**Background**

Pig and poultry houses have to be washed down between batches. It is slow, wet work in ammonia and spray, and few people will do it. Contractors who wash for many farms want a battery-driven wheeled washing robot with a boom. The operator shows it the moves once in each house and it repeats them, trailing its water hose from the farm's pressure washer. We expect to build 20 a year.

**Goals**

- Wash 3.6 m ahead of the machine's middle, and 3.0 m to either side when it stands straight in the gangway. Rooms are up to 3.0 m high.
- Carry a wash head fed with 18 l/min at up to 210 bar. The jet's reaction counts as a 6 kg payload.
- Work along a 40 m house from one water connection.
- Run 5 hours on a charge at an average of 300 W, from a 24 V supply.
- Travel at 10 m/min and climb a 1 in 12 ramp.

**Constraints**

- Gangways are 750 mm wide and doors 1.9 m high. The boom and all that turns with it must clear pen walls 1.0 m high.
- The chassis must turn inside a 4 m circle.
- Mass is at most 360 kg, for the contractor's trailer.
- Use is outdoors and in wet houses, at 1 to 55 °C, with daily spray and disinfectant.
- The supply hose is DN10 with G3/8 ends. The wash nozzles have R1/4 threads.
- One emergency stop (ISO 13850) must end all motion and shut off the water.
- Build cost should be about €25,000.
- The maker is a farm machinery firm with sheet metal, welding, machining and paint shops. Its suppliers cast, forge, galvanise, mould plastics, cut gears, bend tube and make circuit boards.

**Design reasoning**

**What the gangway and the jet ask for**

At 200 bar water leaves at about 200 m/s, so 0.3 kg/s pushes back with 60 N. That is the 6 kg payload. The two nozzles splay, so they push mainly along the lance, but the slew and wrist must take 60 N from any side. The hard case is the boom fully out to one side: a long load on a chassis that must pass a 750 mm gangway.

**Design decisions**

1. **Two bodies joined by an upright hinge.** Four fixed wheels steered by skidding would need about 0.7 × 3.1 kN × 0.44 m = 0.95 kN m to turn. At half the 596 mm track that is 3.2 kN of drive, and the wheels give 0.62 kN. A hinge lets them roll. At 35° of lock the axle centres run on (442 + 438 cos 35°)/sin 35° = 1.40 m. The 3.00-4 tyres make the machine 680 mm wide.

2. **A telescopic boom on a slewing column.** A folding arm would swing its elbow into pen walls and posts. A rigid 3 m boom could not draw in for doors, corners and near walls. Two stages of 640 mm each take the lance's axis from 1.80 to 3.08 m from the column, and the lance adds 1.0 m. The stages are 70 and 50 mm square tubes with 2 mm walls, and each keeps about 0.7 m inside the next when fully out. Bending at the housing's mouth is about 380 N m / 12.0 cm³ = 32 MPa, so play and sag matter more than strength.

3. **One screw moves both stages.** A second motor on the middle stage would add weight far out. A 20 × 10 ball screw pushes the middle stage, and a toothed belt over two pulleys doubles the travel. The belt bears 3500 N, above the screw's 3000 N peak, in case the stages jam.

4. **A counterweight, because the track cannot grow.** Stacked plates of about 51 kg, 0.54 m behind the pivot, give back 270 N m. About 0.8 kN m remains with everything out (estimate). The column's two bearings lie 0.42 m apart, so each takes 1.9 kN sideways. The 88.9 × 3 mm column sees 0.8 kN m / 16.8 cm³ = 48 MPa below the actuator's lugs.

5. **Stainless 304 sheet, laser cut, folded and TIG welded.** Painted steel would rust from every scratch, and galvanised steel suffers in disinfectant. Castings would need patterns that 20 machines a year cannot repay. Where hardness matters, other steels with zinc plating are used: for the slew gear and pinion, inside the body, and for the pins of the belt's pulleys. The wrist arm is milled aluminium, since weight counts most at the tip.

6. **Lithium batteries, with steel beside them.** Two lead-acid ones of 12 V 80 Ah would cost less, and their 45 kg would serve as ballast. But the 1500 Wh needed is 78% of their 1920 Wh, so old ones would fall short, and larger ones don't fit between the wheel gearmotors. Two lithium iron phosphate ones of 12.8 V 100 Ah hold 2560 Wh. They weigh about 10 kg each, so a 35 mm steel plate of 12.5 kg stands beside each, and 45 kg still lies low in the front body. They need a charger made for lithium.

7. **Water crosses the slew, wrist, lance and reel joints in swivels.** At the lift pivot a hose bends with the boom. The DN10 hose may not bend tighter than 65 mm, which neither the column's bore nor the wrist allows. Steel pipes run there instead. At 210 bar the 12 × 2 mm pipe sees 21 × (36 + 16)/(36 − 16) = 55 MPa.

**What each axis needs and has**

| Axis | Needs | Has |
|---|---|---|
| Wheels | 262 N on the ramp at 320 kg, plus rolling and hose drag | 4 × 20 N m / 0.128 m = 625 N. A double-row bearing takes the wheel's moment, so the gearbox only drives |
| Steering | about 93 N m if both wheels of one axle work against it | 95 N m at the hinge, peak 150, after 2.5:1 through crank and tiller |
| Slew | 60 N × 4.08 m = 245 N m with the lance held ahead, about 17 for friction, 42 for a 3° lean | 300 N m, peak 450, through a 17:85 gear pair |
| Lift | 0.8 kN m level, 0.62 kN m fully raised | 4 kN on levers of 293 and 204 mm: 1.17 and 0.82 kN m |
| Telescope | about 0.4 kN of weight at full lift, plus friction | 2.4 kN |
| Wrist yaw | 60 N × 1.18 m = 71 N m, more with the boom raised | 74 N m, peak 110 |
| Lance swing | about 25 N m of weight + 60 N × 1.0 m = 85 N m | 90 N m |
| Nozzle turn | swivel drag, to be measured | 10 N m |
| Reel | about 17 N m for 45 m of full hose | 30 N m |

Both wrist gears are strain wave units with cross-roller flanges, which carry the wrist and lance without further bearings.

**Bought parts, cables and hoses**

- Gearmotors, actuator, ball screw, bearings, swivels, valve, wheels and controls are bought. Absolute encoders on the slew, telescope and wrist axes let the taught moves repeat after a restart; the lift actuator has a Hall encoder and is homed on its limit switch.
- Three boards of four motor outputs sit in a box in the front body. Cables cross the hinge in a conduit and rise inside the column, where they twist along their length.
- Hose and cable reach the wrist through a duct and a cable chain. A slip ring carries the nozzle motor's supply through the swing gear.
- The reel holds 60 turns at a mean radius of 120 mm, which is 45 m. A reversing screw lays them.

**Making**

- Sheet and plate: laser cut, with folds at an inside radius of one thickness. Edges that a hand meets are brushed or tumbled.
- Slew shelf: the gearmotor's seat and the bearing's dowel hole and slot are cut in one set-up, because they fix the gears' 153 mm centre distance.
- Shafts and column foot: turned, with milled key seats. Gear and pinion: hobbed, induction hardened, ground in the bore.
- Slides: sawn or milled HDPE. The rails and the near wall's linings lie on acetal shims, so the welded housing needs no machining. Column collar: turned HDPE.
- Water pipes: seamless tube, sawn or bent.
- Seals: cut from EPDM sheet. Drive boards: FR4, varnished.
- Ballast: sawn from 35 mm stainless plate, drilled and tapped.

**Assembly and service**

1. Weld both bodies, the column, boom, reel and lance.
2. Fit out the front body with wheels, steering, batteries with their ballast, and electrics, then hang it on the kingpin.
3. Fit the valve, rear wheels and reel drive, then the slew shelf with its bearing and motor, the gear and the collar. Lower the column in.
4. Build the telescope on the bench, pin the boom to the column, then fit the actuator and counterweight.
5. Add wrist, lance and swivels, then reel, hoses, cables and covers.
6. Home the axes, and test for leaks and stopping.

The boom's cover holds no working part, so it comes off without disturbing the slides. Batteries slide out forward with their ballast once their plug is parted and their straps, the ballast's screws under the floor and the front stop are removed.

**Check against the brief**

- Reach 3.6 m ahead: met by geometry, 4.1 m from the column and 3.8 m from the point midway between the axles; stability to be tested.
- Reach 3.0 m sideways: to be tested. The controller is expected to allow 3.5 m with the bodies within 10° of straight, but only 2.2 m rearward at full lock.
- Room height 3.0 m: met, the lance's axis reaches 3.4 m.
- 210 bar: missed with the present hoses. The pipes hold by calculation, at 55 MPa against a yield of about 205 MPa, but the hoses are rated at just 210 bar, with nothing in hand for the shock when the valve shuts. They must be of a higher pressure class, set by the shock measured at the valve, which must also stay within the valve's own 250 bar; stiffer hose may need wider bends.
- 6 kg: missed for moves of over 5 s in the worst poses, otherwise to be tested. There the slew and wrist yaw go past their rated torque and draw on their peak, which the controller cuts after 5 s, so both need stronger gearmotors. The lance swing has only 5 N m in hand.
- 40 m house: to be checked with the new hose. The reel holds 45 m of the present one; if the new one is thicker, the hose guide must move further each turn, and the reel must still hold 40 m.
- 5 hours at 300 W: met by calculation, still to be tested in the cold. Aged to 80% the batteries hold 2 × 12.8 × 100 × 0.8 = 2050 Wh against the 1500 Wh needed.
- 10 m/min: met, 12 m/min. Ramp: met by calculation.
- Gangway: met, 680 of 750 mm. Door: met, about 1.64 of 1.9 m with the boom level and in. Turning: met, 3.5 m circle of the 4 m allowed.
- Pen walls: met for the counterweight, by a limit in the controller, but missed for the lowered boom and the hanging lance. Slewed sideways, the weight would dip below 1.0 m above 27° of lift. The controller stops the lift at 20° while the weight is over the pens, and stops the slew from bringing it there any lower. Its lowest edge then stays at 1372 − 610 sin 20° − 108 cos 20° = 1062 mm, which leaves about 30 mm on a 3° lean; the lance, swung up, still washes the ceiling. The level boom clears the walls too, with its lowest cable loop at about 1.29 m. But the lift can lower it about 24° below level, and the lance hangs to 0.46 m. The controller needs a limit for both where they cross the walls, which isn't in the program yet.
- Hose ends and nozzles: met, with G3/8 and R1/4 threads.
- Mass: to be weighed. The program's 280 kg is an estimate, and the sums above take 320 kg to be safe.
- Wet use: missed as it stands. The lids of the front body and electrics box are still to be designed, and the robot must not wash without them. So are the arms for the wall guide wheels. The heat in the closed electrics box at 55 °C must be worked out before release.
- Emergency stop: to be tested. It drops both contactors, the valve and the brake supply.
- Cost: not costed; the parts must be priced against the €25,000 before release. Folded sheet and bought gearmotors serve it; the lithium batteries and the tipping limiter add to it.

Two hazards stay open. Sideways stability is thin, so the controller must limit the boom by encoders and a tilt sensor. One fault there could tip the machine onto someone, so a separate safety-rated limiter with its own sensors must drop the contactors, the brake supply and the water valve in time, at some cost. The hinge does not let the bodies roll against each other, so on uneven floors only the tyres give and a wheel may lift; the limiter must allow for that. One trade-off remains: with the wrist yawed left, the lance loses 20° at each end of its swing.

The model that follows doesn't have the new hose, the stronger gearmotors, the lids, the arms, the pen-wall limit for boom and lance or the separate limiter yet. Next:

1. Pick the hose and the two gearmotors, and draw the lids and the arms for the guide wheels. Release waits for all of them.
2. Work out the tipping limiter, then prove it with the batteries and their ballast aboard. Release waits for this too.
3. Add the pen-wall limit for boom and lance, work out the heat in the electrics box, and price the parts, all before release.

design.py (build123d, millimetres) builds the pieces and their assembly, and ends with product, the parts list, where each made piece names the folder of its shop programs. Its other words: bodies: what moves as one, the first standing still; joins: how the copies of a body hold; joints: a tree, each at 0 in the pose drawn; stops: copies that meet at the end of a range; loops: pins that close a linkage; couples: gears, screws, belts and cables; followers: pushed along until they touch; rolls: how it runs on the floor; cables: drawn only; order: each copy with the way it comes from, and how far; show: about six seconds of the product at work; along: threaded on before the wire is fixed; beside: lies by the product; slings: cloth or cord fast to two bodies; yearly: how many are made in a year; spec: the ratings, loads, sizes and flows of such a product; drives: what moves each axis; tools: tool points with their payload; tolerances: datums, sizes and fits that matter, by piece. Part 1 of 7:

FILE: design.py
"""Articulated barn washing robot: two wheeled bodies, a slewing column, a telescopic boom and a hose reel."""
from contextlib import contextmanager
from functools import cache
from math import acos, asin, atan2, cos, degrees, hypot, inf, pi, radians, sin, sqrt, tan

from build123d import *


X, Y, Z = Vector(1, 0, 0), Vector(0, 1, 0), Vector(0, 0, 1)
CUT = Mode.SUBTRACT
SIDES = (-1, 1)

STEER_POSE, SLEW_POSE, LIFT_POSE, STAGE_POSE, YAW_POSE, SWING_POSE = -8.5, -7.5, 1.8, 540, 22, -12.5

# Sheet gauges
OVERLAY, SKIN, SHEET, WALL, PLATE, PAD = 1, 1.5, 2, 3, 5, 8
CLEAR = {3: 3.4, 4: 4.5, 5: 5.5, 6: 6.6, 8: 9, 10: 11, 16: 17.5}
CENTRE_HOLE, SLIP_FIT, EDGE_BREAK = 3, 0.02, 0.2
BOX_CORNER = (0.3, 0.3)  # between the walls of a folded box

# Bought parts
KEYS = {12: (4, 4, 2.5), 14: (5, 5, 3), 20: (6, 6, 3.5), 60: (18, 11, 7)}  # DIN 6885: width, height, depth in the shaft
LOW_KEYS = {20: (6, 4, 2.5)}  # DIN 6885-3
HEADS = {"ISO7380": {4: (7.6, 2.2), 5: (9.5, 2.75), 6: (10.5, 3.3), 8: (14, 4.4)}, "ISO4762": {3: (5.5, 3), 4: (7, 4), 5: (8.5, 5), 6: (10, 6), 8: (13, 8)},
         "ISO4017": {6: (10, 4), 8: (13, 5.3), 10: (16, 6.4)}, "ISO10642": {3: (6.72, 1.86), 4: (8.96, 2.48), 6: (13.44, 3.72), 16: (33.6, 8.8)}, "TAPPING": {2.9: (5.5, 2.4)}}
LOCK_NUTS = {4: (7, 3.2, 5), 5: (8, 4.7, 6.2), 6: (10, 5.2, 7), 8: (13, 6.8, 9.2), 16: (24, 14.8, 19.6)}  # flats, hexagon, height
# Worm gearmotors: half width, height along the output, worm offset, motor diameter and length, screw, half pitch of the screws, far row of screws
SMALL, MEDIUM, LARGE = (28, 50, 20, 45, 130, 5, 20, 32), (40, 63, 30, 58, 150, 6, 27, 44), (60, 92, 50, 76, 155, 8, 40, 64)
MEDIUM_SHAFT, LARGE_SHAFT, LARGE_SPIGOT = (12, 34), (20, 55), (70, 3)  # diameter, length
# Strain wave gears of size 25, with a cross-roller bearing on their output flange
WAVE_CASE, WAVE_FLANGE, WAVE_PILOT = (90, 35), (58, 12), (22, 3)  # diameter, length
WAVE_CASE_CIRCLE, WAVE_FLANGE_CIRCLE, WAVE_THREAD, WAVE_PLATE, WAVE_GRIP = 76, 42, 16, 10, 16
# Two-bolt flange bearings: bore, hole pitch, boss, ear, flange thickness, height, screw
AXLE_BEARING, HINGE_BEARING, WHEEL_BEARING = (20, 71, 55, 19, 9, 24, 8), (17, 56, 46, 15, 7, 21, 6), (20, 90, 62, 22, 12, 27, 8)
WHEEL_RACE, WHEEL_RACE_AT, WHEEL_SHOULDERS = (47, 20.6), 3.4, (27, 41)  # ISO 15 size 3204: outside and width; from the mounting face; the shoulders on its two rings
# Roller chains: pitch, roller, inner width, plate height
CHAIN_06B, CHAIN_SET = (9.525, 6.35, 5.7, 8.2), 4  # and the take-up either way
G_THREE_EIGHTHS, NIPPLE, HOSE_END, PIPE, PIPE_GRIP = (16.662, 1.337), 10, 46, (12, 2), 12  # ISO 228 thread and pitch; lengths; DIN 2391 tube and its depth in a fitting
PIPE_BEND, ANGLED_END, BULKHEAD = 2 * PIPE[0], (40, 46, 16), (22, 18, 6)  # a 90 degree hose end: drop, reach, radius; a bulkhead elbow: its two legs and its lock nut
SWIVEL_D, SWIVEL_LENGTH, SWIVEL_PORT, STAY_AT, STAY = 36, 40, (22, 26), 36, 15
TYRE_R, TYRE_W, RIM_R, TREAD_BLOCKS, HUB_IN, HUB_OUT = 128, 84, 52, 40, -38, 22
BUFFER_D, BUFFER_H = 34, 26
CONDUIT_GROMMET, PIPE_GROMMET, FLOOR_GROMMET, HOSE_GROMMET, PORT_GROMMET = (42, 47, SKIN), (12, 17, SHEET), (20, 25, SHEET), (16, 27, WALL), (22, 28, 6)  # bore, groove, wall
GLANDS = {12: ("Small gland", 16, 22, 5), 16: ("Gland", 21, 26, 8), 20: ("Large gland", 25, 30, 12)}  # EN 62444, by thread: name, flats, height and the thickest cable drawn in it
END_WASHER_T, BUSH_PRESS, DOWEL_PRESS, BATTERY_PAD, PAD_SQUEEZE = 4, 0.06, 0.01, (40, 160, 3), 0.5

# Both bodies: sizes are on the inside of the sheet
HALF, FLOOR, KNEE = 233, 78, 345
KINGPIN_X, NOSE_TIP, NOSE_BASE, NOSE_HALF = -322, 48, 183, 44  # the noses are measured from the kingpin
AXLE_Z, REAR_AXLE_X, FRONT_AXLE_X, TRACK = 128, 120, -438, 596
AXLE_COLLAR, AXLE_BAR = HALF + WALL + WHEEL_RACE_AT, 26
AXLE_PROFILE = [(0, 163), (6.5, 163), (6.98, 163.5), (6.98, 223), (AXLE_BAR / 2, 233), (AXLE_BAR / 2, AXLE_COLLAR), (9.98, AXLE_COLLAR), (9.98, 318.5), (9.5, 319), (0, 319)]
AXLE_PAD, AXLE_KEY_AT, WHEEL_KEY_AT, AXLE_THREAD = 10, 193, 278, (22, 27)
AXLE_PAD_HALF, AXLE_PAD_Z, RIB, BEARING_NOTCH = 56, (-38, 55), (30, 4), (60, 162)
SKIN_Z, HATCH, NOSE_BUFFER = 130, (30, 226, 132, 343), (120, 103)  # along a nose's facet, and heights
CONDUIT_Z, CONDUIT_D = 423, 42
ARC_R, ARC_W, ARC_SPAN, ARC_BOLTS, FORK_AT, FORK_HALF = 169, 68, 37, (-25, 0, 25), 12, 34
GUIDE_LUG_T, GUIDE_LUG_HOLE = 20, 48
REAR_ARC, FRONT_ARC = ((REAR_AXLE_X, AXLE_Z), 25), ((FRONT_AXLE_X - 13, AXLE_Z + 10), 150)

# Rear body; the column stands at x = 0
BODY_FRONT, BODY_BACK, DECK, DECK_HALF = KINGPIN_X + NOSE_BASE, 355, 667, 130
SLOPE = Vector(0, DECK_HALF - HALF, DECK - KNEE).normalized()
FRAME_FLANGE, DECK_FLANGE = 30, 36
WELL_HALF, WELL_X, WELL_Z = 120, 264, (135, 503)
COLLAR_D, COLLAR_TOP, COLLAR_FLANGE, COLLAR_BOLTS = 135, 722, 20, [(x, y) for x in (-72, 72) for y in (-72, 72)]
LEDGE_HALF, LEDGE_MITRE = 13, 18  # half of a shelf ledge's width, and how much of that width is mitred to the nose
SHELF_Z, SHELF_T, SHELF_BOLTS = 294, 10, [(x, s * (HALF - LEDGE_HALF)) for x in (-70, 70) for s in SIDES]
SHELF_WINDOW = [(66, 122, 15), (66, 204, 10), (50, 204, 4), (50, HALF - 4, 0), (54, HALF, 0)]  # half of one; it opens between the shelf's feet
GLAND_X, VALVE_AT, VALVE_SET, SERVICE_OPENING, COVER_LAP = 165, (-190, 18, FLOOR), 3, (40, 250, -130, 40), 16
JUNCTION, JUNCTION_Z, JUNCTION_ROWS, JUNCTION_PITCH, HANDSET_PORT = (130, 240, 100), 395, (28, 64), 28, (325, 290)

# Hinge and steering
CHANNEL_HALF, CHANNEL_T, YOKE_Z, TONGUE_Z = 44, 4, (75, KNEE), (95, 325)
CHANNEL_BACK = NOSE_TIP - WALL - CHANNEL_T
STEER_RANGE, STEER_STOP, STEER_X, CRANK_R, CRANK_T, CRANK_HUB = 35, 36.3, -162, 105, 10, (40, 40)
ROLLER, TILLER_Z, TILLER_T, TILLER_NECK, TILLER_HEAD, TILLER_WINDOW = (26, 12), 236, 15, 26, 54, 61

# Front body, from the kingpin
FRONT_END, RIM_Z, PEAK, PEAK_HALF, RAIL = -686, 349, 490, 181, 25
BOX_X, BOX_HALF, BOX_Z, BOX_TOPS, BEARER, BEARER_X = (-480, -200), 166, 337, (428, 486), 20, (-440, -215)
BATTERY, BATTERY_X, BATTERY_STOP = (168, 260, 210), (-582.5, -414), (15, 200, 6)  # a battery's length is taken with its ballast
BALLAST, BALLAST_THREAD = (35, 175), (18, 23)  # thickness and height; the M8 thread and its drill
BOARD, BOARD_HOLES, BOARD_X, BOARD_Y, STANDOFF = (130, 90), (60, 40), -402, (-100, 0, 100), 10
BOARD_PLUGS, BOARD_SUPPLY, BOARD_CONTROL = [(26 * k - 32.5, 35) for k in range(4)], (-57, -12), (0, -37)
BOARD_FUSES = (20, 10, 5, 5)  # amperes, one in each motor's lead
DIN_X, DIN_LENGTH, DIN_GAP, PORT_ROW, BOX_RIM = -270, 326, 0.2, -324, 11
TILT_SENSOR, TILT_AT, TILT_PITCH = (40, 64, 24), (-270, 130, FLOOR), 52
BATTERY_PLUG, BATTERY_PLUG_Y, RIVET_NUT = (16, 82, 36), -100, (6, 10)

# Hose reel and its guide
REEL_AT, REEL_APOTHEM, REEL_LIP, REEL_HALF, REEL_SIDES, DRUM_D, SPOKE = (483, 322), 196, 12, 95, 12, 154, 28
ARM_Y, ARM_ANGLE, ARM_COVER_Y, REEL_CHAIN_Y, REEL_SHAFT_HALF = 112, 37, 168, 147, 164
REEL_MOTOR_AT, REEL_MOTOR_Y, REEL_TEETH = (217, 160), 133, (20, 13)  # the centres of a chain of 82 links
SCREW_AT, GUIDE_ROD_AT, SCREW_LEAD, GUIDE_HALF = (737.5, 228), (697, 150), 15, 20  # a chain of 77 links; the lead is one hose
TRAVERSE, GUIDE_NUT, GUIDE_EYE, EYE_MOUTH, PAWL_COVER_T = 75, 24, (52, 30), 3, 4  # the eye passes a G3/8 hose end
WATER_PORT = (212, 120)
REEL_SHAFT_PROFILE = [(0, -REEL_SHAFT_HALF), (9.5, -REEL_SHAFT_HALF), (9.98, 0.5 - REEL_SHAFT_HALF), (9.98, REEL_SHAFT_HALF - 0.5), (9.5, REEL_SHAFT_HALF), (0, REEL_SHAFT_HALF)]
REEL_BORE, REEL_BORE_DEPTH, REEL_OUTLET, REEL_KEY_AT = 8.5, 99, 70, REEL_SHAFT_HALF - 12
ROD_THREAD, SWIVEL_THREAD, OUTLET = (12, 16), 14, (9, 9)  # the outlet's diameter and depth
ELBOW_STEM, ELBOW_R, REEL_BRACKET_T = 14, 93, 6  # the hose is screwed on outside the drum
ROD_PROFILE = [(0, -ARM_Y), (5.5, -ARM_Y), (6, 0.5 - ARM_Y), (6, ARM_Y - 0.5), (5.5, ARM_Y), (0, ARM_Y)]

# Column and slew drive
COLUMN_D, COLUMN_WALL, COLUMN_Z, PIVOT_Z, SLEW_RANGE = 88.9, 3, (372, 1295), 1372, 200
MODULE, GEAR_TEETH, PINION_TEETH, BACKLASH, GEAR_Z, GEAR_T = 3, 85, 17, 0.15, 314, 20
PINION_X, SLEW_BOLT, SLEW_FLANGE, HOME_AT = MODULE * (GEAR_TEETH + PINION_TEETH) / 2, 71.5, 18, (0, -106)
HOME_REACH = GEAR_Z - HEADS["ISO4762"][8][1] - 1.5 - SHELF_Z  # the home switch is set 1.5 under the dog
STOP_RING, STOP_ARM, STOP_SCREW_AT = (80.6, 100), (135, 24), (84, 92)  # the arm's reach and width; the slew ends at 204 degrees either way
SLEW_RING, SLEW_BALLS, SLEW_RING_SCREW = (3.6, 68.7), 29, 58.7  # UCF212, from its mounting face: the inner ring's ends, the balls and the set screw
SHELF_BORE, SLEW_DOWEL, SLEW_DOWEL_X, DOWEL_SLOT = 86, (8, 24), 76, (8.05, 2)  # the slot's width, and its travel either way
SPACER_Z = SHELF_Z - SLEW_RING[0]
SHOULDER_Z, COLUMN_KEY, COLUMN_KEY_AT = 2 * GEAR_Z + GEAR_T - SPACER_Z, 40, GEAR_Z + GEAR_T / 2  # the gear lies between two like spacers
FOOT_Z, FOOT_BORE, FOOT_MOUTH, FOOT_BUSH = (224, COLUMN_Z[0] + 12), 42, 5, (39, 14, 5)  # the bush's bore, length and mouth radius
FOOT_PROFILE = [(FOOT_BORE / 2, FOOT_Z[0]), (29, FOOT_Z[0]), (29.96, FOOT_Z[0] + 1), (29.96, SHOULDER_Z), (COLUMN_D / 2, SHOULDER_Z), (COLUMN_D / 2, COLUMN_Z[0]), (41.1, COLUMN_Z[0]),
                (41.1, FOOT_Z[1] - 1), (40.1, FOOT_Z[1]), (FOOT_BORE / 2, FOOT_Z[1], FOOT_MOUTH)]
STAND_Y, STAND_Z, STAND_CABLES = 62, 170, ((-40, 8), (-12, 12), (16, 8))  # the x and the diameter of the cables that go up the column
COLLAR_PROFILE = [(46, DECK - COLLAR_FLANGE), (114, DECK - COLLAR_FLANGE), (114, DECK), (COLLAR_D / 2, DECK), (COLLAR_D / 2, COLLAR_TOP - 2), (COLLAR_D / 2 - 2, COLLAR_TOP), (46, COLLAR_TOP), (45, COLLAR_TOP - 1),
                  (45, DECK - COLLAR_FLANGE + 1)]
PINION_PROFILE = [(10, -2), (MODULE * (PINION_TEETH + 2) / 2, -2), (MODULE * (PINION_TEETH + 2) / 2, 22), (18, 22), (18, 34), (10, 34)]
SADDLE, LUG_Y, KEEPER_DROP = (51, 72), 54, 36
LOWER_PIN, UPPER_PIN, CLEVIS_Y, CLEVIS_T = (-100, 832), (-315, -2), 13, 6
BOOM_PIN_THREAD, CLEVIS_THREAD, PINION_SCREW, SPACER_R, SPACER_PLAY = (16, 21), (12, 16), 28, (30.2, 40), 0.3
COLUMN_PORTS = ((24, 1096), (-32, 1096))  # angle from the back, height
RISER = (Pos(0, 0, FLOOR + 48), 964, 35, 72, 46)  # its start, a straight, the bend's radius and angle, a straight

# Operator panel: X across its face, Y up it, Z out of it
PANEL_TILT, PANEL_CENTRE, PANEL_HALF, PANEL_DEPTH, LID_GAP = 27.5, (250, 0, 826), (114.5, 78.5), 80, 4.5
DISPLAY_AT, DISPLAY, STOP_AT, FOOT_Y, FOOT, FOOT_TOP = (33, 9), (138, 108), (-72, 28), 54, 20, -15

# Boom, from its pivot: sizes are on the inside of the sheet
BOOM_X, BOOM_HALF, BOOM_FLOOR, BOOM_TOP, TROUGH_TOP, DIVIDER_Y, MOTOR_BAY = (-1470, 170), 66, 44, 168, 146, 19, -90
BOOM_KNEE, LIP, LIP_SCREW, BRIDGE_LIP, BRIDGE_LAND, DIVIDER_FLANGE = 151, 20, 13, 11, 0.5, 18  # above the knee the near wall leans in at 45 degrees, and the covers lie on it
CHEEK_Y, CHEEK_TOP, DUCT_X, DUCT_Z, DUCT_T, TAIL, TAIL_R = 43, BOOM_FLOOR - SHEET, (-1200, -70), 18, 4, (120, 20), 9
CHEEK_RELIEFS, GUSSET_RELIEFS, RELIEF, COVER_APRON = ((-155, -28), (32, 140), (172, 204), (248, 304), (336, 392)), ((180, 214), (248, 304)), 3, 15  # the reliefs lie between the stitch welds
WEIGHT_X, WEIGHT_HALF, WEIGHT_CUT, WEIGHT_Z, WEIGHT_MOUNT_T, WEIGHT_T, WEIGHT_END_T, WEIGHT_PLATES = 465, 113, 46, 5, 20, 10, 15, 11
WEIGHT_BOLTS = [(s * 50, 58) for s in SIDES]
PAD_PITCH, PAD_END, PAD_LEAD, FAR_PADS = 139, 20, 60, (-1440, -1074, -796, -518)  # a wear pad's screws, its ends past them, their mitre; the far pads' first screws
STRIP_SCREWS, STRIP_Z, COVER_SCREWS, BAY_SCREWS = [-1352 + PAD_PITCH * k for k in range(8)], 93, [-1415 + 171 * k for k in range(8)], (-30, 130)
STRIP_BOLT, MOUTH_SCREWS = -1420, [(-1457, z) for z in (STRIP_Z, 72)]
RAIL_X, RAIL_LENGTH, RAIL_PITCH, RAIL_OFFSET, RAIL_W, RAIL_H = (-1388, -900), 120, 90, 30, 8, (22.8, 16.8)
BRIDGE_Z, BRIDGE_HALF, SHIM, STRIP_SECTION, STRIP_LOW, PILOT, PLASTIC_CLEAR = 156, 75, 1, (40, 6.7), 66, 2.2, 3.3
INSERTS, INSERT_LENGTH = {5: (7, 11), 8: (10, 15)}, 5.5  # by thread: shank and sunk head
LOW_SCREW = (5, 6, 9, 1.5)  # in the chain's trough: thread, length, head across and high
STRIP_X, BUMPER_X, BUMPER = (-1466, STRIP_SCREWS[1] + PAD_END), (10, 70), (40, 15)
TURN_X, TURN_BRACKET, HOSE_Y, LOOM_Y = -1362, (32, 26), 38, 52  # where the water turns back into the cable chain; the bracket's reach and width; the lanes in the chain
TURN_FLARE = 16  # the bracket's leg widens to its weld, away from the cable's window
DRIVER_HOLE, TUB_DRAIN, WELL_DRAIN = 12, 14, 160
ACTUATOR_CLOSED, ACTUATOR_STROKE, ACTUATOR_TUBE = 450, 300, 420

# Telescope, retracted
STAGE_Y, STAGE_Z, STROKE = -23, 103, 640
OUTER_STAGE, OUTER_FRONT, OUTER_LENGTH, INNER_STAGE, INNER_FRONT, INNER_LENGTH = 70, -1547, 1436, 50, -1575, 1380
SCREW_D, BALL_LEAD, BALL_NUT, NUT_FLANGE, NUT_CIRCLE, TAIL_PLATE_T = 20, 10, (36, 42), (58, 10), 47, 6
SCREW_JOURNAL, SCREW_BUFFER, STOOL_X, STOOL_T, STOOL_LEAN, MOTOR_CIRCLE = (14, 26), (32, 9), -60, 6, 15, 68
PULLEY_R, PULLEY_RIM, PITCH_R, BELT_W, BELT_T = 12.1, 13.3, 12.73, 50, 1.5  # AT5, 16 teeth: over the teeth and the flanges; the belt's back
RETURN_X, RETURN_Z, RETURN_SET, EAR_Y, EAR_T, PULLEY_PIN = (65, 1380), 39, 4, BELT_W / 2 + 2, 8, 8
INNER_CLAMP_X, SLIDER_X, STAGE_CLAMP, HOUSING_CLAMP, CLAMP_H = 1305, 1345, (70, 64), (140, 70), 6  # the clamps' length and width
CLAMP_BAR, BAR_NOSE, BAR_THREAD, SLIDER_NOTCH = (6, 20), (19, 9.5), (6, 8.5), (15, 10)  # thickness and height; length and height
STAGE_SCREWS, STAGE_STRIP_Z, STAGE_STRIP = [65 + 125 * k for k in range(4)], 16, (10, 7)
CHAIN_Y, CHAIN_HIGH, CHAIN_PITCH, CHAIN_FIXED, CHAIN_LOOP, CHAIN_END_X, CHAIN_END_Z = (25, 64), 23, 30, -1310, (-990, 86.5), 65, 148

# Wrist, from the tip of the inner stage, and the lance, from its swing axis
YAW_X, YAW_RANGE, FORK_HALF_W, FORK_END, ARM_HALF, ARM_NOSE = -50, 90, 30, 24, 38, 34
SWING_X, SWING_HALF, SWING_RANGE, SWING_BACK, SWING_NECK = -175, 28, 315, 32, (-30, 13)
YAW_SWIVEL_Z, YAW_OUTLET_Z, YAW_INLET_Z, TUBE_SEAT, YAW_EAR, YAW_EAR_THREAD = (-68, -28), -55, -82, 20, (-30, 24), (11, 15)
FORK_LOW, LEAD_PLUG_AT, LEAD_PLUG, NOZZLE_LEAD = -INNER_STAGE / 2 - 4, (-19, -4, -74), (18, 56), 5
SWING_PILOT, SWING_BORE, SLIP_RING, SLIP_RING_SCREW, HUB_GROOVE = 30, 27, (33, 30), 22, (6, 15, -30)  # the groove's width, depth and angle
TERMINAL_BOX, TERMINAL_AT, TERMINAL_SCREWS, TERMINAL_GLAND = (64, 58, 34), (42, -6, 83), (23, 20), 14
HUB_Y, CARRIER_D, CARRIER_END, WATER_Y, WATER_D, NOZZLE_PLATE_Z = (-76, -40), 25, -790, -108, 14, -100
CARRIER_Y, GUIDES_Z, UNION_Z, APEX_Z, MANIFOLD_Z, NOZZLE_ANGLE = sum(HUB_Y) / 2, (-345, -780), (-292, -835), -890, -925, 35
WATER_WALL, FLAT_Z, FLAT = 3, NOZZLE_PLATE_Z + SMALL[1] + 6, (10, 1)  # the flat's length and depth
YAW_MIDDLE, SWING_MIDDLE = -16, 81  # of their ranges
GUARD_R, GUARD_Z, GUARD_H = 95, -1018, 50
WATER_TOP, LANCE_GUIDE_T, INLET_DEPTH, PORT_DEPTH = -24, 12, 14, (10, 13, 22)

# Hose and cables
HOSE, HOSE_BEND, COIL_LAYERS, COIL_TURNS, HANDSET_AT = 15, 66, 6, 10, (-660, 2380, 0)
PLUG_HALF, PLUG_FOOT, BOOM_PLUG = 42, 16, Pos(75, 4, 26)
RED_WIRE, BLACK_WIRE, GREY_WIRE = "#b02018 rubber", "black rubber", "#8a8c8e rubber"

SCREWS = {"Cover screw": ("ISO7380", 4, 8), "Short cover screw": ("ISO7380", 4, 6), "Chain screw": ("ISO7380", 4, 10), "Bumper screw": ("ISO7380", 4, 18),
          "Stage screw": ("ISO7380", 4, 12), "Strap screw": ("ISO7380", 5, 12), "Plate screw": ("ISO7380", 5, 16), "Board screw": ("ISO4762", 3, 8),
          "Small gearmotor screw": ("ISO4762", 5, 55), "Gearmotor screw": ("ISO4762", 6, 70),
          "Large gearmotor screw": ("ISO4762", 8, 100), "Short flange bolt": ("ISO4017", 6, 10), "Flange bolt": ("ISO4017", 6, 14), "Keeper bolt": ("ISO4017", 8, 12),
          "Short bolt": ("ISO4017", 8, 18), "Bearing bolt": ("ISO4017", 8, 25), "Wheel bolt with thread lock": ("ISO4017", 8, 20), "Arm bolt": ("ISO4017", 8, 25),
          "Collar bolt": ("ISO4017", 8, 40), "Slew bearing bolt": ("ISO10642", 16, 50), "Weight screw": ("ISO10642", 16, 140), "Set screw": ("ISO4026", 5, 5),
          "Long set screw": ("ISO4026", 5, 8), "Stop screw": ("ISO4762", 8, 10), "Output screw": ("ISO4762", 8, 30), "Case screw": ("ISO10642", 6, 20),
          "Flange screw": ("ISO4762", 6, 16), "Tension screw": ("ISO4762", 4, 25), "Sunk screw": ("ISO10642", 4, 16), "Belt screw": ("ISO10642", 4, 10), "Strip screw": ("ISO7380", 5, 8),
          "Strip bolt": ("ISO7380", 8, 8), "Plug screw": ("ISO7380", 4, 25), "Pawl bolt": ("ISO4017", 6, 16),
          "Clamp screw": ("ISO10642", 3, 10), "Rail screw": ("ISO10642", 4, 20), "Plastic screw": ("TAPPING", 2.9, 8)}


def at(point, z=Z, x=None):
    """The place at a point whose own Z points along z."""
    z = Vector(z).normalized()
    x = Vector(x) if x is not None else X - z * z.X if abs(z.X) < 0.9 else Y - z * z.Y
    return Location(Plane(origin=point, x_dir=x, z_dir=z))


def moved(place, spots):
    return [place * spot for spot in spots]


def polar(radius, angle, centre=(0, 0)):
    return centre[0] + radius * cos(radians(angle)), centre[1] + radius * sin(radians(angle))


def side_plane(y):
    """Sketches in (x, z); it extrudes from y toward -Y."""
    return Plane(origin=(0, y, 0), x_dir=X, z_dir=-Y)


def end_plane(x):
    """Sketches in (y, z); it extrudes from x toward +X."""
    return Plane(origin=(x, 0, 0), x_dir=Y, z_dir=X)


def level(z):
    return Plane.XY.offset(z)


def rounded_face(corners, radii):
    """A flat face through the corners, each rounded by its radius."""
    ends, edges = [], []
    for k, (corner, radius) in enumerate(zip(corners, radii)):
        back, on = (corners[k - 1] - corner).normalized(), (corners[(k + 1) % len(corners)] - corner).normalized()
        half = radians(back.get_angle(on)) / 2
        reach = radius / tan(half)
        ends.append((corner + back * reach, corner + on * reach))
        if radius:
            edges.append(Edge.make_three_point_arc(ends[-1][0], corner + (back + on).normalized() * (radius / sin(half) - radius), ends[-1][1]))
    edges += [Edge.make_line(ends[k - 1][1], ends[k][0]) for k in range(len(ends)) if (ends[k - 1][1] - ends[k][0]).length > 1e-6]
    return Face(Wire.combine(edges)[0])


def outline(points, radius=0):
    """A sketch through points (u, v) or (u, v, corner radius)."""
    return rounded_face([Vector(*p[:2]) for p in points], [p[2] if len(p) > 2 else radius for p in points])


def oblong(u0, u1, v0, v1):
    return [(u0, v0), (u1, v0), (u1, v1), (u0, v1)]


def both_sides(points):
    """Half an outline at u > 0, and its mirror image."""
    return points + [(-p[0], *p[1:]) for p in reversed(points)]


def plate(points, plane, thickness, radius=0, mode=Mode.ADD):
    extrude(plane * outline(points, radius), amount=thickness, dir=plane.z_dir, mode=mode)


def block(x0, x1, y0, y1, z0, z1, radius=0, mode=Mode.ADD):
    plate(oblong(x0, x1, y0, y1), level(z0), z1 - z0, radius, mode)


def rod(diameter, start, way, length, mode=Mode.ADD):
    with Locations(at(start, way)):
        Cylinder(diameter / 2, length, align=(Align.CENTER, Align.CENTER, Align.MIN), mode=mode)


def hexagon(flats, start, way, length, mode=Mode.ADD):
    plate([polar(flats / sqrt(3), 60 * k) for k in range(6)], Plane(at(start, way)), length, mode=mode)


def turned(profile, place=Location(), mode=Mode.ADD):
    """Revolves a profile of (radius, z) about the Z of its place."""
    revolve(place * (Plane.XZ * outline(profile)), Axis(place.position, Plane(place).z_dir), mode=mode)


def holes(spots, diameter, depth=12):
    """Holes from each spot, that deep on either side of it."""
    with Locations(*spots):
        Hole(diameter / 2, depth)


def countersunk(spots, d):
    radius = HEADS["ISO10642"][d][0] / 2
    holes(spots, CLEAR[d], 2 * d)
    for spot in spots:
        turned([(0, 0), (radius, 0), (0, -radius)], spot, CUT)


def slot(spot, width, travel, depth=12):
    """Lets a screw move that far either way along the spot's X."""
    plate(oblong(-width / 2 - travel, width / 2 + travel, -width / 2, width / 2), Plane(spot).offset(-depth), 2 * depth, width / 2, CUT)


def nipple(place):
    """A G3/8 male stub on a hexagon, which ends at its place."""
    hexagon(19, place.position, -Plane(place).z_dir, 10)
    rod(G_THREE_EIGHTHS[0], place.position, Plane(place).z_dir, NIPPLE + 2)


def water_port(place):
    """A G3/8 female port (ISO 1179) in a boss, whose face lies at its place."""
    rod(24, place.position, -Plane(place).z_dir, NIPPLE + 9)
    rod(G_THREE_EIGHTHS[0], place.position, -Plane(place).z_dir, NIPPLE + 4, CUT)


def blind_thread(d, core, thread, depth, place, point=0.182):
    """A tapped hole over its tap drill, which ends in the drill's point."""
    turned([(0, -depth - point * core), (core / 2, -depth), (core / 2, -thread), (d / 2, -thread), (d / 2, 0), (0, 0)], place, CUT)


def centre_hole(z, way):
    turned([(0, 0), (CENTRE_HOLE * tan(radians(30)), 0), (0, -CENTRE_HOLE)], at((0, 0, z), way), CUT)


def keyway(bore, z0, z1, play=0):
    """The broached keyway of a hub for a DIN 6885 key, on its +X side."""
    width, height, seat = KEYS[bore]
    block(0, bore / 2 + height - seat + 0.3 + play, -width / 2 - play, width / 2 + play, z0, z1, mode=CUT)


def key_seat(shaft, z, length, sizes=KEYS):
    """The milled seat of a DIN 6885 key, on the shaft's +X side."""
    width, height, seat = sizes[shaft]
    plate(oblong(-width / 2, width / 2, z - length / 2, z + length / 2), end_plane(shaft / 2 - seat), height, width / 2, CUT)


def folded(thickness, out, *panels):
    """Sheet folded at an inside radius of one thickness. Each panel is a list of corners (x, y, z) or (x, y, z, radius) on one skin of the sheet,
    and the metal lies on the first panel's "out" side. The first two corners of every further panel lie on the edge that it is folded from."""
    corners = [[Vector(*tuple(p)[:3]) for p in panel] for panel in panels]
    turns = [sum((a.cross(b) for a, b in zip(c, c[1:] + c[:1])), Vector()).normalized() for c in corners]
    edge = lambda i, k: (corners[i][(k + 1) % len(corners[i])] - corners[i][k % len(corners[i])]).normalized()
    inward = lambda i, k: turns[i].cross(edge(i, k))
    normals, setbacks, folds = [turns[0] if turns[0].dot(Vector(out)) > 0 else -turns[0]], [{} for _ in panels], []
    for j in range(1, len(panels)):
        i, k = next((i, k) for i in range(j) for k in range(len(corners[i])) if all((p - corners[i][k]).cross(edge(i, k)).length < 1e-4 for p in corners[j][:2]))
        axis = (-inward(i, k)).cross(inward(j, 0)).normalized()
        angle = (-inward(i, k)).get_angle(inward(j, 0))
        normals.append(normals[i].rotate(Axis((0, 0, 0), axis), angle))
        radius = thickness if normals[i].dot(inward(j, 0)) < 0 else -2 * thickness
        setbacks[i][k] = setbacks[j][0] = abs(radius) * tan(radians(angle) / 2)
        folds.append((i, k, j, axis, angle, radius))
    flats = []
    for i, panel in enumerate(panels):
        flat = []
        for k, corner in enumerate(corners[i]):
            before, after = inward(i, k - 1), inward(i, k)
            s0, s1, c = setbacks[i].get((k - 1) % len(panel), 0), setbacks[i].get(k, 0), before.dot(after)
            flat.append(corner + (before * (s0 - c * s1) + after * (s1 - c * s0)) / (1 - c * c))
        flats.append(flat)
        extrude(rounded_face(flat, [p[3] if len(tuple(p)) > 3 else 0 for p in panel]), amount=thickness, dir=normals[i])
    for i, k, j, axis, angle, radius in folds:
        start = flats[i][k]
        spans = [sorted((p - start).dot(axis) for p in pair) for pair in ((start, flats[i][(k + 1) % len(flats[i])]), flats[j][:2])]
        a, b = start + axis * max(s[0] for s in spans), start + axis * min(s[1] for s in spans)
        section = Face(Wire.make_polygon([a, b, b + normals[i] * thickness, a + normals[i] * thickness]))
        revolve(section, Axis(start - normals[i] * radius, axis), angle)


def flange(a, b, way, width, inset=(0, 0), radius=3):
    """The panel of a flange on the edge from a to b."""
    a, b, way = Vector(*tuple(a)[:3]), Vector(*tuple(b)[:3]), Vector(way).normalized()
    along = (b - a).normalized()
    a, b = a + along * inset[0], b - along * inset[1]
    return [tuple(a), tuple(b), (*(b + way * width), radius), (*(a + way * width), radius)]


def break_edges(thickness, size, shortest=0, holes_from=inf):
    """Chamfers the cut edges of both skins of a sheet piece, but for those that run into a bend or are under the shortest length, and of round holes from a diameter on.
    A size of 0 leaves the piece as it comes off the brake"""
    if not size:
        return
    normals = {}
    for face in faces():
        for edge in face.edges():
            normals.setdefault(edge, []).append(face.normal_at(edge.center()))
    cosines = {edge: n[0].dot(n[-1]) for edge, n in normals.items() if not edge.is_closed and abs(edge.length - thickness) > 1e-3}
    bends = [(edge @ 0, edge % 0) for edge, c in cosines.items() if c > 0.999 and edge.geom_type == GeomType.LINE]
    into_bend = lambda ends: any(all((end - start).cross(way).length < 1e-3 for end in ends) for start, way in bends)
    rims = [edge for edge in normals if edge.is_closed and edge.length / pi > holes_from - 1e-3]
    chamfer(rims + [edge for edge, c in cosines.items() if abs(c) < 0.1 and edge.length > shortest and not into_bend((edge @ 0, edge @ 1))], size)


def gear_outline(module, teeth, backlash):
    """Involute teeth of 20 degrees, one tooth on +X."""
    pitch = module * teeth / 2
    base, root, tip = pitch * cos(radians(20)), pitch - 1.25 * module, pitch + module
    involute = lambda r: degrees(tan(acos(base / r)) - acos(base / r))
    half = lambda r: 90 / teeth - degrees(backlash / 2 / pitch) + involute(pitch) - involute(max(r, base))
    foot, edges = max(base, root), []
    for k in range(teeth):
        point = lambda r, hand, n=k: polar(r, 360 * n / teeth + hand * half(r))
        for hand in SIDES:
            edges.append(Edge.make_three_point_arc(*(point(r, hand) for r in (foot, (foot + tip) / 2, tip))))
            if foot > root:
                edges.append(Edge.make_line(point(root, hand), point(foot, hand)))
        edges.append(Edge.make_three_point_arc(point(tip, -1), polar(tip, 360 * k / teeth), point(tip, 1)))
        edges.append(Edge.make_three_point_arc(point(root, 1), polar(root, 360 * (k + 0.5) / teeth), point(root, -1, k + 1)))
    return Face(Wire.combine(edges)[0])


def loop_outline(r0, r1, distance):
    """The outline round two circles, the first at the origin and the second on +X."""
    lean = degrees(acos((r0 - r1) / distance))
    a, b, c, d = polar(r0, lean), polar(r0, -lean), polar(r1, -lean, (distance, 0)), polar(r1, lean, (distance, 0))
    return Face(Wire([Edge.make_three_point_arc(a, (-r0, 0), b), Edge.make_line(b, c), Edge.make_three_point_arc(c, (distance + r1, 0), d), Edge.make_line(d, a)]))


def screw(standard, d, length):
    """A screw to its standard: the head bears on z = 0."""
    r, tip = d / 2, min(0.12 * d, 0.6)
    with BuildPart() as part:
        if standard == "ISO4026":
            turned([(0, 0), (r, 0), (r, tip - length), (r - tip, -length), (0, -length)])
            hexagon(r, (0, 0, 0), -Z, 0.4 * d, CUT)
            return part.part
        across, high = HEADS[standard][d]
        shank, top = [(r, tip - length), (r - tip, -length), (0, -length)], high
        if standard == "ISO10642":
            top = 0
            turned([(0, 0), (across / 2, 0), (r, -high), *shank])
        elif standard == "ISO4017":
            turned([(0, 0), (r, 0), *shank])
            hexagon(across, (0, 0, 0), Z, high)
        elif standard == "ISO4762":
            turned([(0, high), (0.45 * across, high), (across / 2, 0.9 * high), (across / 2, 0), (r, 0), *shank])
        else:
            point = [(r, 0.8 * d - length), (0.1 * d, -length), (0, -length)] if standard == "TAPPING" else shank
            turned([(0, high), (0.25 * across, high), (across / 2, 0.45 * high, 0.25 * across), (across / 2, 0), (r, 0), *point])
        if standard != "ISO4017":
            hexagon(0.62 * d, (0, 0, top), -Z, 0.55 * high, CUT)
    return part.part


def key(shaft, length, sizes=KEYS):
    """A DIN 6885 key as it lies in its shaft."""
    width, height, seat = sizes[shaft]
    with BuildPart() as part:
        plate(oblong(-width / 2, width / 2, -length / 2, length / 2), end_plane(shaft / 2 - seat), height, width / 2)
    return part.part


def washer(bore, outside, thickness):
    with BuildPart() as part:
        turned(oblong(bore / 2, outside / 2, 0, thickness))
    return part.part


def nut(d, flats, height):
    with BuildPart() as part:
        hexagon(flats, (0, 0, 0), Z, height)
        holes([Location()], d)
    return part.part


@cache
def make_small_nut():
    return nut(4, 7, 3.2)


@cache
def make_switch_nut():
    return nut(12, 17, 4)


@cache
def make_small_gland_nut():
    return nut(12, GLANDS[12][1], 5)


@cache
def make_gland_nut():
    return nut(16, GLANDS[16][1], 5)


@cache
def make_large_gland_nut():
    return nut(20, GLANDS[20][1], 5)


@cache
def make_button_nut():
    return nut(22, 27, 5)


@cache
def make_roller_nut():
    return nut(10, 16, 8.4)


def lock_nut(d):
    flats, body, height = LOCK_NUTS[d]
    with BuildPart() as part:
        hexagon(flats, (0, 0, 0), Z, body)
        rod(0.92 * flats, (0, 0, body), Z, height - body)
        holes([Location()], d, height + 1)
    return part.part


@cache
def make_lock_nut_m4():
    return lock_nut(4)


@cache
def make_lock_nut_m5():
    return lock_nut(5)


@cache
def make_lock_nut_m6():
    return lock_nut(6)


@cache
def make_lock_nut_m8():
    return lock_nut(8)


@cache
def make_lock_nut_m16():
    return lock_nut(16)


@cache
def make_washer():
    return washer(8.4, 16, 1.6)


@cache
def make_wheel_washer():
    return washer(8.4, 30, END_WASHER_T)


@cache
def make_pin_washer():
    return washer(6.4, 18, 1.6)


@cache
def make_roller_washer():
    return washer(10.5, 20, 2)


@cache
def make_axle_key():
    return key(14, 32)


@cache
def make_hub_key():
    return key(20, 20)


@cache
def make_reel_key():
    """The low form leaves wall over the reel shaft's water bore"""
    return key(20, 20, LOW_KEYS)


@cache
def make_column_key():
    return key(60, COLUMN_KEY)


def motor_spots(size, z=0, way=Z):
    """The four screws through a gearbox."""
    pitch, far = size[6:]
    return [at((x, y, z), way) for x in (-pitch, pitch) for y in (-pitch, far)]


def motor_can(diameter, start, way, length):
    """A DC motor with its flange and its encoder cap."""
    r = diameter / 2
    turned([(0, 0), (r + 2, 0), (r + 2, 8), (r, 8), (r, length - 32), (r + 1, length - 32), (r + 1, length - 24), (r - 3, length - 24), (r - 3, length, 4), (0, length)], at(start, way))


def gearbox(size, sleeve):
    """A worm gearbox about Z, with the room for its output."""
    half, height, offset, motor, length, bolt, pitch, far = size
    block(-half, half, -half, far + 0.3 * half, 0, height, 0.2 * half)
    for x, y in ((-half, -half / 2), (half - 3, -half / 2)):
        block(x, x + 3, y, y + 0.4 * half, 0.2 * height, 0.8 * height, mode=CUT)
    rod(0.6 * height, (-half - 3, offset, height / 2), X, 3)
    holes(motor_spots(size), CLEAR[bolt], height + 1)
    turned(output_profile(size, sleeve + 0.1, 0.05, -1, height + 1), mode=CUT)


def output_profile(size, sleeve, room, z0, z1):
    """An output sleeve with its worm wheel."""
    middle, wheel = size[1] / 2, 0.8 * size[2] + room
    return [(0, z0), (sleeve / 2, z0), (sleeve / 2, middle - 6 - room), (wheel, middle - 6 - room), (wheel, middle + 6 + room), (sleeve / 2, middle + 6 + room), (sleeve / 2, z1), (0, z1)]


def gearmotor(size, sleeve):
    half, height, offset, motor, length = size[:5]
    with BuildPart() as part:
        gearbox(size, sleeve)
        motor_can(motor, (half, offset, height / 2), X, length)
    return part.part


def motor_tail(size):
    """Where the cable leaves a gearmotor."""
    return size[0] + size[4], size[2], size[1] / 2


def output_shaft(size, sleeve, diameter, length):
    """A solid output that stands out toward -Z, with its key."""
    width, height, seat = KEYS[diameter]
    radius, half = (diameter - SLIP_FIT) / 2, (width - SLIP_FIT) / 2
    with BuildPart() as part:
        turned(output_profile(size, sleeve, 0, 0, size[1] - 1))
        turned([(0, 0), (radius, 0), (radius, 0.5 - length), (radius - 0.5, -length), (0, -length)])
        plate(oblong(-half, half, 1 - length, -5), end_plane(diameter / 2 - seat), height, half)
    return part.part


@cache
def make_wheel_gearmotor():
    return gearmotor(MEDIUM, 25)


@cache
def make_wheel_gearmotor_output():
    with BuildPart() as part:
        turned(output_profile(MEDIUM, 25, 0, 0.5, MEDIUM[1] - 0.5))
        holes([Location()], 14, 80)
        keyway(14, 0, MEDIUM[1])
    return part.part


@cache
def make_reel_gearmotor():
    return gearmotor(MEDIUM, 25)


@cache
def make_reel_gearmotor_output():
    return output_shaft(MEDIUM, 25, *MEDIUM_SHAFT)


@cache
def make_turning_gearmotor():
    """With the centring spigot of a size 050 gearbox round its output."""
    radius, height = (LARGE_SPIGOT[0] - 2 * SLIP_FIT) / 2, LARGE_SPIGOT[1]
    with BuildPart() as part:
        add(gearmotor(LARGE, 40))
        turned([(24, 0), (24, -height), (radius - 0.5, -height), (radius, 0.5 - height), (radius, 0)])
    return part.part


@cache
def make_turning_gearmotor_output():
    return output_shaft(LARGE, 40, *LARGE_SHAFT)


@cache
def make_nozzle_gearmotor():
    return gearmotor(SMALL, 22)


@cache
def make_nozzle_gearmotor_output():
    """With a collar for a set screw outside the gearbox."""
    with BuildPart() as part:
        turned(output_profile(SMALL, 22, 0, -1, SMALL[1] - 0.5))
        rod(26, (0, 0, -1), -Z, 10)
        holes([Location()], WATER_D + SLIP_FIT, 80)
        rod(5, (0, 0, -6), -X, 14, CUT)
    return part.part


def bearing_spots(size, z=0):
    return [at((s * size[1] / 2, 0, z)) for s in SIDES]


def race_profile(size, room, z0, z1):
    ring, race, middle = size[0] / 2 + 4.5 + room, size[0] / 2 + 8 + room, 0.36 * size[5]
    return [(0, z0), (ring, z0), (ring, middle - 3 - room), (race, middle - 3 - room), (race, middle + 3 + room), (ring, middle + 3 + room), (ring, z1), (0, z1)]


def bearing_housing(size):
    bore, pitch, boss, ear, thickness, height, bolt = size
    with BuildPart() as part:
        for turn in (0, 180):
            extrude(Rot(0, 0, turn) * loop_outline(boss / 2, ear / 2, pitch / 2), amount=thickness, dir=Z)
        turned([(0, 0), (boss / 2 - 3, 0), (boss / 2 - 3, height - 8, 2), (0, height - 8)])
        turned(race_profile(size, 0.04, -1, height), mode=CUT)
        holes(bearing_spots(size), CLEAR[bolt])
    return part.part


def bearing_ring(size):
    """The inner ring, with a tapped hole for a set screw in its collar."""
    with BuildPart() as part:
        turned(race_profile(size, 0, 1, size[5]))
        holes([Location()], size[0], 40)
        rod(5, (0, 0, size[5] - 4), Y, 20, CUT)
    return part.part


def ring_screw(size):
    return at((0, size[0] / 2 + 5, size[5] - 4), Y)


@cache
def make_flange_bearing():
    return bearing_housing(AXLE_BEARING)


@cache
def make_flange_bearing_ring():
    return bearing_ring(AXLE_BEARING)


def wheel_race(room):
    """The inner ring of a 3204 with its two rows of balls, which are drawn as one band"""
    ring, balls, (z0, z1) = WHEEL_SHOULDERS[0] / 2 + 0.5 + room, WHEEL_SHOULDERS[1] / 2 + room, (WHEEL_RACE_AT - room, WHEEL_RACE_AT + WHEEL_RACE[1] + room)
    return [(0, z0), (ring, z0), (ring, z0 + 3), (balls, z0 + 3), (balls, z1 - 3), (ring, z1 - 3), (ring, z1), (0, z1)]


@cache
def make_wheel_bearing():
    """The housing with the outer ring, which lies between its shoulder and a spacer ring. It takes the wheel's tilting moment, and the gearmotor gives torque only"""
    bore, pitch, boss, ear, thickness, height, bolt = WHEEL_BEARING
    with BuildPart() as part:
        for turn in (0, 180):
            extrude(Rot(0, 0, turn) * loop_outline(boss / 2 + 1, ear / 2, pitch / 2), amount=thickness, dir=Z)
        turned([(0, 0), (boss / 2, 0), (boss / 2, height, 2), (0, height)])
        turned(wheel_race(0.04), mode=CUT)
        rod(WHEEL_SHOULDERS[1], (0, 0, 0), Z, WHEEL_RACE_AT, CUT)
        rod(WHEEL_SHOULDERS[1], (0, 0, WHEEL_RACE_AT + WHEEL_RACE[1]), Z, height, CUT)
        holes(bearing_spots(WHEEL_BEARING), CLEAR[bolt], thickness + 1)
    return part.part


@cache
def make_wheel_bearing_ring():
    with BuildPart() as part:
        turned(wheel_race(0))
        holes([Location()], WHEEL_BEARING[0], 40)
    return part.part


@cache
def make_hinge_bearing():
    return bearing_housing(HINGE_BEARING)


@cache
def make_hinge_bearing_ring():
    return bearing_ring(HINGE_BEARING)


def flanged_bush(bore, outside, length, rim):
    with BuildPart() as part:
        turned([(bore / 2, 1.5), (rim / 2, 1.5), (rim / 2, 0), ((outside + BUSH_PRESS) / 2, 0), ((outside + BUSH_PRESS) / 2, -length), (bore / 2, -length)])
    return part.part


def pitch_radius(chain, teeth):
    return chain[0] / 2 / sin(pi / teeth)


def sprocket(chain, teeth, bore, hub=0, length=0):
    """The teeth lie about z = 0; the hub stands toward +Z, with a keyway and a set screw opposite it."""
    radius, width = pitch_radius(chain, teeth), chain[2] - 0.5
    with BuildPart() as part:
        rod(2 * radius + 0.6 * chain[1], (0, 0, -width / 2), Z, width)
        holes([Pos(*polar(radius, 360 * (k + 0.5) / teeth)) for k in range(teeth)], chain[1] + 0.4)
        shoulder = 2 * radius - chain[3]
        rod(shoulder, (0, 0, -width / 2), Z, width + 3)
        if hub:
            rod(min(hub, shoulder), (0, 0, 0), Z, length)
            keyway(bore, -10, length)
            rod(5, (0, 0, length - 5), -X, hub, CUT)
        holes([Location()], bore, 40)
    return part.part


def hub_screw(bore, z):
    """A set screw opposite the key."""
    return at((-bore / 2 - 5, 0, z), -X)


def roller_chain(chain, teeth, distance):
    """Two rows of link plates, and the rollers of the free runs"""
    pitch, roller, width, high = chain
    r0, r1 = (pitch_radius(chain, n) for n in teeth)
    lean = degrees(acos((r0 - r1) / distance))
    run = sqrt(distance ** 2 - (r0 - r1) ** 2)
    with BuildPart() as part:
        for z in (-width / 2 - 2, width / 2):
            extrude(Pos(0, 0, z) * (loop_outline(r0 + high / 2, r1 + high / 2, distance) - loop_outline(r0 - high / 2, r1 - high / 2, distance)), amount=2, dir=Z)
        with Locations(*[Pos(*polar(k * pitch, s * (lean - 90), polar(r0, s * lean))) for s in SIDES for k in range(3, int(run / pitch) - 1)]):
            Cylinder(roller / 2, width + 5)
    return part.part

@cache
def make_tyre():
    """3.00-4, with a diamond tread and shoulder blocks."""
    w = TYRE_W / 2
    half = [(RIM_R, w - 14), (RIM_R + 8, w - 12, 3), (RIM_R + 22, w, 25), (TYRE_R - 30, w), (TYRE_R - 29, w - 1.5), (TYRE_R - 10, w - 6, 14), (TYRE_R - 4.5, w - 28, 30)]
    shoulder = [(TYRE_R - 28, w - 3), (TYRE_R - 27, w - 0.5), (TYRE_R - 8, w - 3), (TYRE_R - 3, w - 13), (TYRE_R - 9, w - 14)]
    with BuildPart() as part:
        turned(half + [(p[0], -p[1], *p[2:]) for p in reversed(half)])
        lugs = [Solid.extrude(Plane.XZ.offset(-6) * outline([(r, s * z) for r, z in shoulder]), (0, -12, 0)) for s in SIDES]
        diamond = lambda z, r: Solid.extrude(end_plane(TYRE_R - 9) * outline([(-7.8, z), (0, z - 7.8), (7.8, z), (0, z + 7.8)]), (r - TYRE_R + 9, 0, 0))
        rows = [(lug, 0.5) for lug in lugs] + [(diamond(z, TYRE_R - abs(z) / 14), k / 2 % 1) for k, z in enumerate((-20, -10, 0, 10, 20))]
        add([Rot(0, 0, 360 * (k + shift) / TREAD_BLOCKS) * piece for piece, shift in rows for k in range(TREAD_BLOCKS)])
    return part.part


@cache
def make_rim():
    """A pressed steel rim of two bolted halves, with a keyed hub and the tyre's valve."""
    w = TYRE_W / 2
    half = [(16, 2), (RIM_R - 8, 2, 3), (RIM_R - 2, 10, 3), (RIM_R - 2, w - 12, 2), (RIM_R + 6, w - 10), (RIM_R + 6, w - 12), (RIM_R, w - 13.9)]
    with BuildPart() as part:
        turned(half + [(p[0], -p[1], *p[2:]) for p in reversed(half)])
        turned([(0, HUB_IN), (WHEEL_SHOULDERS[0] / 2, HUB_IN), (17, HUB_IN + 4), (17, HUB_OUT), (0, HUB_OUT)])
        for k in range(4):
            hexagon(11, (*polar(33, 45 + 90 * k), -7), Z, 14)
        rod(7, (30, 0, 0), (0.5, 0, 1), 26)
        holes([Location()], 20, 60)
        keyway(20, HUB_IN, HUB_OUT)
    return part.part


def buffer(diameter, height, stud, length):
    with BuildPart() as part:
        turned([(0, height), (diameter / 2, height, diameter / 6), (diameter / 2, 0), (stud / 2, 0), (stud / 2, -length), (0, -length)])
    return part.part


@cache
def make_buffer():
    return buffer(BUFFER_D, BUFFER_H, 6, 5)


def barrel_sensor(reach):
    """M12; its lock nut bears on z = 0, and it looks toward -Z."""
    with BuildPart() as part:
        rod(12, (0, 0, -reach), Z, 47)
        hexagon(17, (0, 0, 0), Z, 4)
    return part.part


@cache
def make_proximity_switch():
    return barrel_sensor(HOME_REACH)


@cache
def make_marker_sensor():
    return barrel_sensor(17)


def grommet(bore, groove, wall):
    """Its tapered lip is pushed through the hole."""
    r, seat = bore / 2, groove / 2
    with BuildPart() as part:
        turned([(r, -2), (seat - 0.5, -2), (seat + 0.8, -0.5), (seat + 0.8, 0), (seat, 0), (seat, wall), (seat + 2, wall), (seat + 2, wall + 2, 1), (r, wall + 2, 1)])
    return part.part


@cache
def make_conduit_grommet():
    return grommet(*CONDUIT_GROMMET)


@cache
def make_floor_grommet():
    return grommet(*FLOOR_GROMMET)


@cache
def make_hose_grommet():
    return grommet(*HOSE_GROMMET)


@cache
def make_port_grommet():
    return grommet(*PORT_GROMMET)


@cache
def make_tube_plug():
    with BuildPart() as part:
        r = CARRIER_D / 2 - SHEET + 0.03
        turned([(0, -10), (r - 1, -10), (r, -9), (r, 0), (CARRIER_D / 2, 0), (CARRIER_D / 2, 3, 1.5), (0, 3)])
    return part.part


@cache
def make_battery_pad():
    width, length, thickness = BATTERY_PAD
    with BuildPart() as part:
        block(-width / 2, width / 2, -length / 2, length / 2, 0, thickness, 4)
    return part.part


def gland_for(diameter):
    """The thread of the gland that seals on a cable."""
    return min(size for size, (*_, thickest) in GLANDS.items() if diameter <= thickest)


def gland(size):
    """Its cap squeezes a rubber ring onto the cable; the ring is drawn open"""
    name, flats, height, thickest = GLANDS[size]
    with BuildPart() as part:
        rod(size, (0, 0, -8), Z, 8)
        hexagon(flats, (0, 0, 0), Z, 5)
        turned([(0, 5), ((flats - 1) / 2, 5), ((flats - 1) / 2, height, 4), (0, height)])
        holes([Location()], thickest + 0.4, height + 1)
    return part.part


@cache
def make_small_gland():
    return gland(12)


@cache
def make_gland():
    return gland(16)


@cache
def make_large_gland():
    return gland(20)


@cache
def make_breather():
    """Lets air through and condensed water out"""
    with BuildPart() as part:
        rod(12, (0, 0, -8), Z, 8)
        hexagon(GLANDS[12][1], (0, 0, 0), Z, 4)
        turned([(0, 4), (7.5, 4), (7.5, 8, 2), (0, 8)])
    return part.part


def slope_point(x, side, along, out=0):
    """On the slanted side of the rear body: so far up from the knee, and so far out from the frame's inside."""
    point = Vector(x, HALF, KNEE) + SLOPE * along + Vector(0, SLOPE.Z, -SLOPE.Y) * out
    return Vector(x, side * point.Y, point.Z)


def slope_spots(side, places, out=0):
    return [at(slope_point(x, side, along, out), (0, side * SLOPE.Z, -SLOPE.Y)) for x, along in places]


def wall_spots(places, out=0, sides=SIDES):
    return [at((x, s * (HALF + WALL + out), z), Y * s) for x, z in places for s in sides]


WINDOW_Z = (TILLER_Z - 4, TILLER_Z + TILLER_T + 4)  # the tiller passes here
SLOPE_LENGTH = hypot(HALF - DECK_HALF, DECK - KNEE)
FRONT_SCREWS, BACK_SCREWS = ([(x, along) for along in (45, 170, 295)] for x in (BODY_FRONT + 18, BODY_BACK - 17))
DECK_SCREWS = [(x, SLOPE_LENGTH - 20) for x in (-74, 107, 288)]
SKIRT_SCREWS = [(BODY_FRONT + 14, z) for z in (145, 310)]
SKIN_SCREWS = [(-200, 145), (-200, 322), (-385, 322), (-670, 322)]
BACK_COVER_SPOTS = [at((BODY_BACK + WALL, s * y, z), X) for s in SIDES for y, z in ((113, 635), (158, 500), (200, 368))]
ARM_COVER_SPOTS = {s: [at((BODY_BACK + WALL, s * 184, z), X) for z in (160, 228, 296)] for s in SIDES}
VALVE, VALVE_FEET = Pos(*VALVE_AT), [at((s * 33, 0, 0)) for s in SIDES]
VALVE_SPOTS = moved(VALVE, VALVE_FEET)
VALVE_INLET, VALVE_OUTLET, COLUMN_INLET = Pos(0, 85, 56), at((26, -VALVE_AT[1], 26), X), at((-32, 0, 26), -X)  # the last two lie in one line
FLOOR_COVER = [edge + s * COVER_LAP for edge, s in zip(SERVICE_OPENING, 2 * SIDES)]
FLOOR_COVER_SPOTS = [at((x, y, FLOOR - WALL - OVERLAY), -Z) for x in (FLOOR_COVER[0] + 8, sum(FLOOR_COVER[:2]) / 2, FLOOR_COVER[1] - 8) for y in (FLOOR_COVER[2] + 8, FLOOR_COVER[3] - 8)]
COLUMN_SWIVEL_SPOTS, HANDSET_SOCKET = [at((0, s * 29, FLOOR)) for s in SIDES], wall_spots([HANDSET_PORT], 0, [1])[0]
JUNCTION_SPOTS = [at((WELL_X - SKIN, s * 90, JUNCTION_Z - 10), -X) for s in SIDES] + [at((WELL_X - SKIN, 0, JUNCTION_Z - 40), -X)]
REEL_BRACKET_SPOTS = [at((REEL_MOTOR_AT[0] + x, REEL_MOTOR_Y + 33, FLOOR - WALL), -Z, X) for x in (-31, 0, 31)]
STRAP_Y, MARKER_AT = BATTERY[1] / 2 + 15, (-270, -110, FLOOR)
TILT_SPOTS = [at((0, s * TILT_PITCH / 2, PLATE)) for s in SIDES]
BATTERY_STOP_X = [x + s * (BATTERY[0] + BATTERY_STOP[0] + 1) / 2 for s, x in zip(SIDES, BATTERY_X)]
BATTERY_STOP_SPOTS = [at((0, s * (BATTERY_STOP[1] / 2 - 20), BATTERY_STOP[2])) for s in SIDES]
LID_FIXINGS = [at((x, s * (HALF - 20), RIM_Z + WALL)) for x in (-630, -470) for s in SIDES]


def arc_place(arc, side, out=0):
    (x, z), angle = arc
    return at((x, side * (HALF + WALL + out), z), Y * side, (cos(radians(angle)), 0, sin(radians(angle))))


def arc_spots(z=0):
    return [at((*polar(ARC_R + (20 if angle else -20), angle), z)) for angle in ARC_BOLTS]


def wheel_motor_place(x, side):
    """The motor points forward, with its worm above the axle."""
    return at((x, HALF - AXLE_PAD - MEDIUM[1] if side > 0 else AXLE_PAD - HALF, AXLE_Z), Y, -X)


def axle_holes(x):
    holes(wall_spots([(x, AXLE_Z)]), 28)
    holes(wall_spots([(x + s * WHEEL_BEARING[1] / 2, AXLE_Z) for s in SIDES]), CLEAR[8])


@cache
def make_rear_tub(edge=EDGE_BREAK):
    with BuildPart() as part:
        tip = KINGPIN_X + NOSE_TIP
        floor = [(BODY_BACK, -HALF, FLOOR), (BODY_BACK, HALF, FLOOR), (BODY_FRONT, HALF, FLOOR), (tip, NOSE_HALF, FLOOR, 4), (tip, -NOSE_HALF, FLOOR, 4), (BODY_FRONT, -HALF, FLOOR)]
        folded(WALL, -Z, floor, *(flange((BODY_FRONT, s * HALF, FLOOR), (BODY_BACK, s * HALF, FLOOR), Z, KNEE - FLOOR, radius=0) for s in SIDES))
        axle_holes(REAR_AXLE_X)
        holes(wall_spots(SKIRT_SCREWS) + FLOOR_COVER_SPOTS, 4)
        for spot in VALVE_SPOTS:
            slot(spot, CLEAR[5], VALVE_SET)
        holes(COLUMN_SWIVEL_SPOTS + STAND_FEET + [spot for s in SIDES for spot in moved(arc_place(REAR_ARC, s), arc_spots())], CLEAR[5])
        holes([HANDSET_SOCKET], 22.3)
        for spot in REEL_BRACKET_SPOTS:
            slot(spot, CLEAR[8], CHAIN_SET)
        holes([at((x, y, FLOOR)) for x, y in ((-110, -160), (300, -170))], TUB_DRAIN)  # drains
        block(*SERVICE_OPENING, FLOOR - 5, FLOOR + 1, 30, CUT)
        for s in SIDES:
            plate(oblong(-105, 45, 175, 270), side_plane(s * HALF + 5), 10, 20, CUT)  # behind the covers
        break_edges(WALL, edge, holes_from=TUB_DRAIN)
    return part.part


@cache
def make_floor_cover(edge=EDGE_BREAK):
    """Shuts the service opening from below"""
    with BuildPart() as part:
        block(*FLOOR_COVER, FLOOR - WALL - OVERLAY, FLOOR - WALL, 8)
        holes(FLOOR_COVER_SPOTS, CLEAR[4])
        break_edges(OVERLAY, edge)
    return part.part
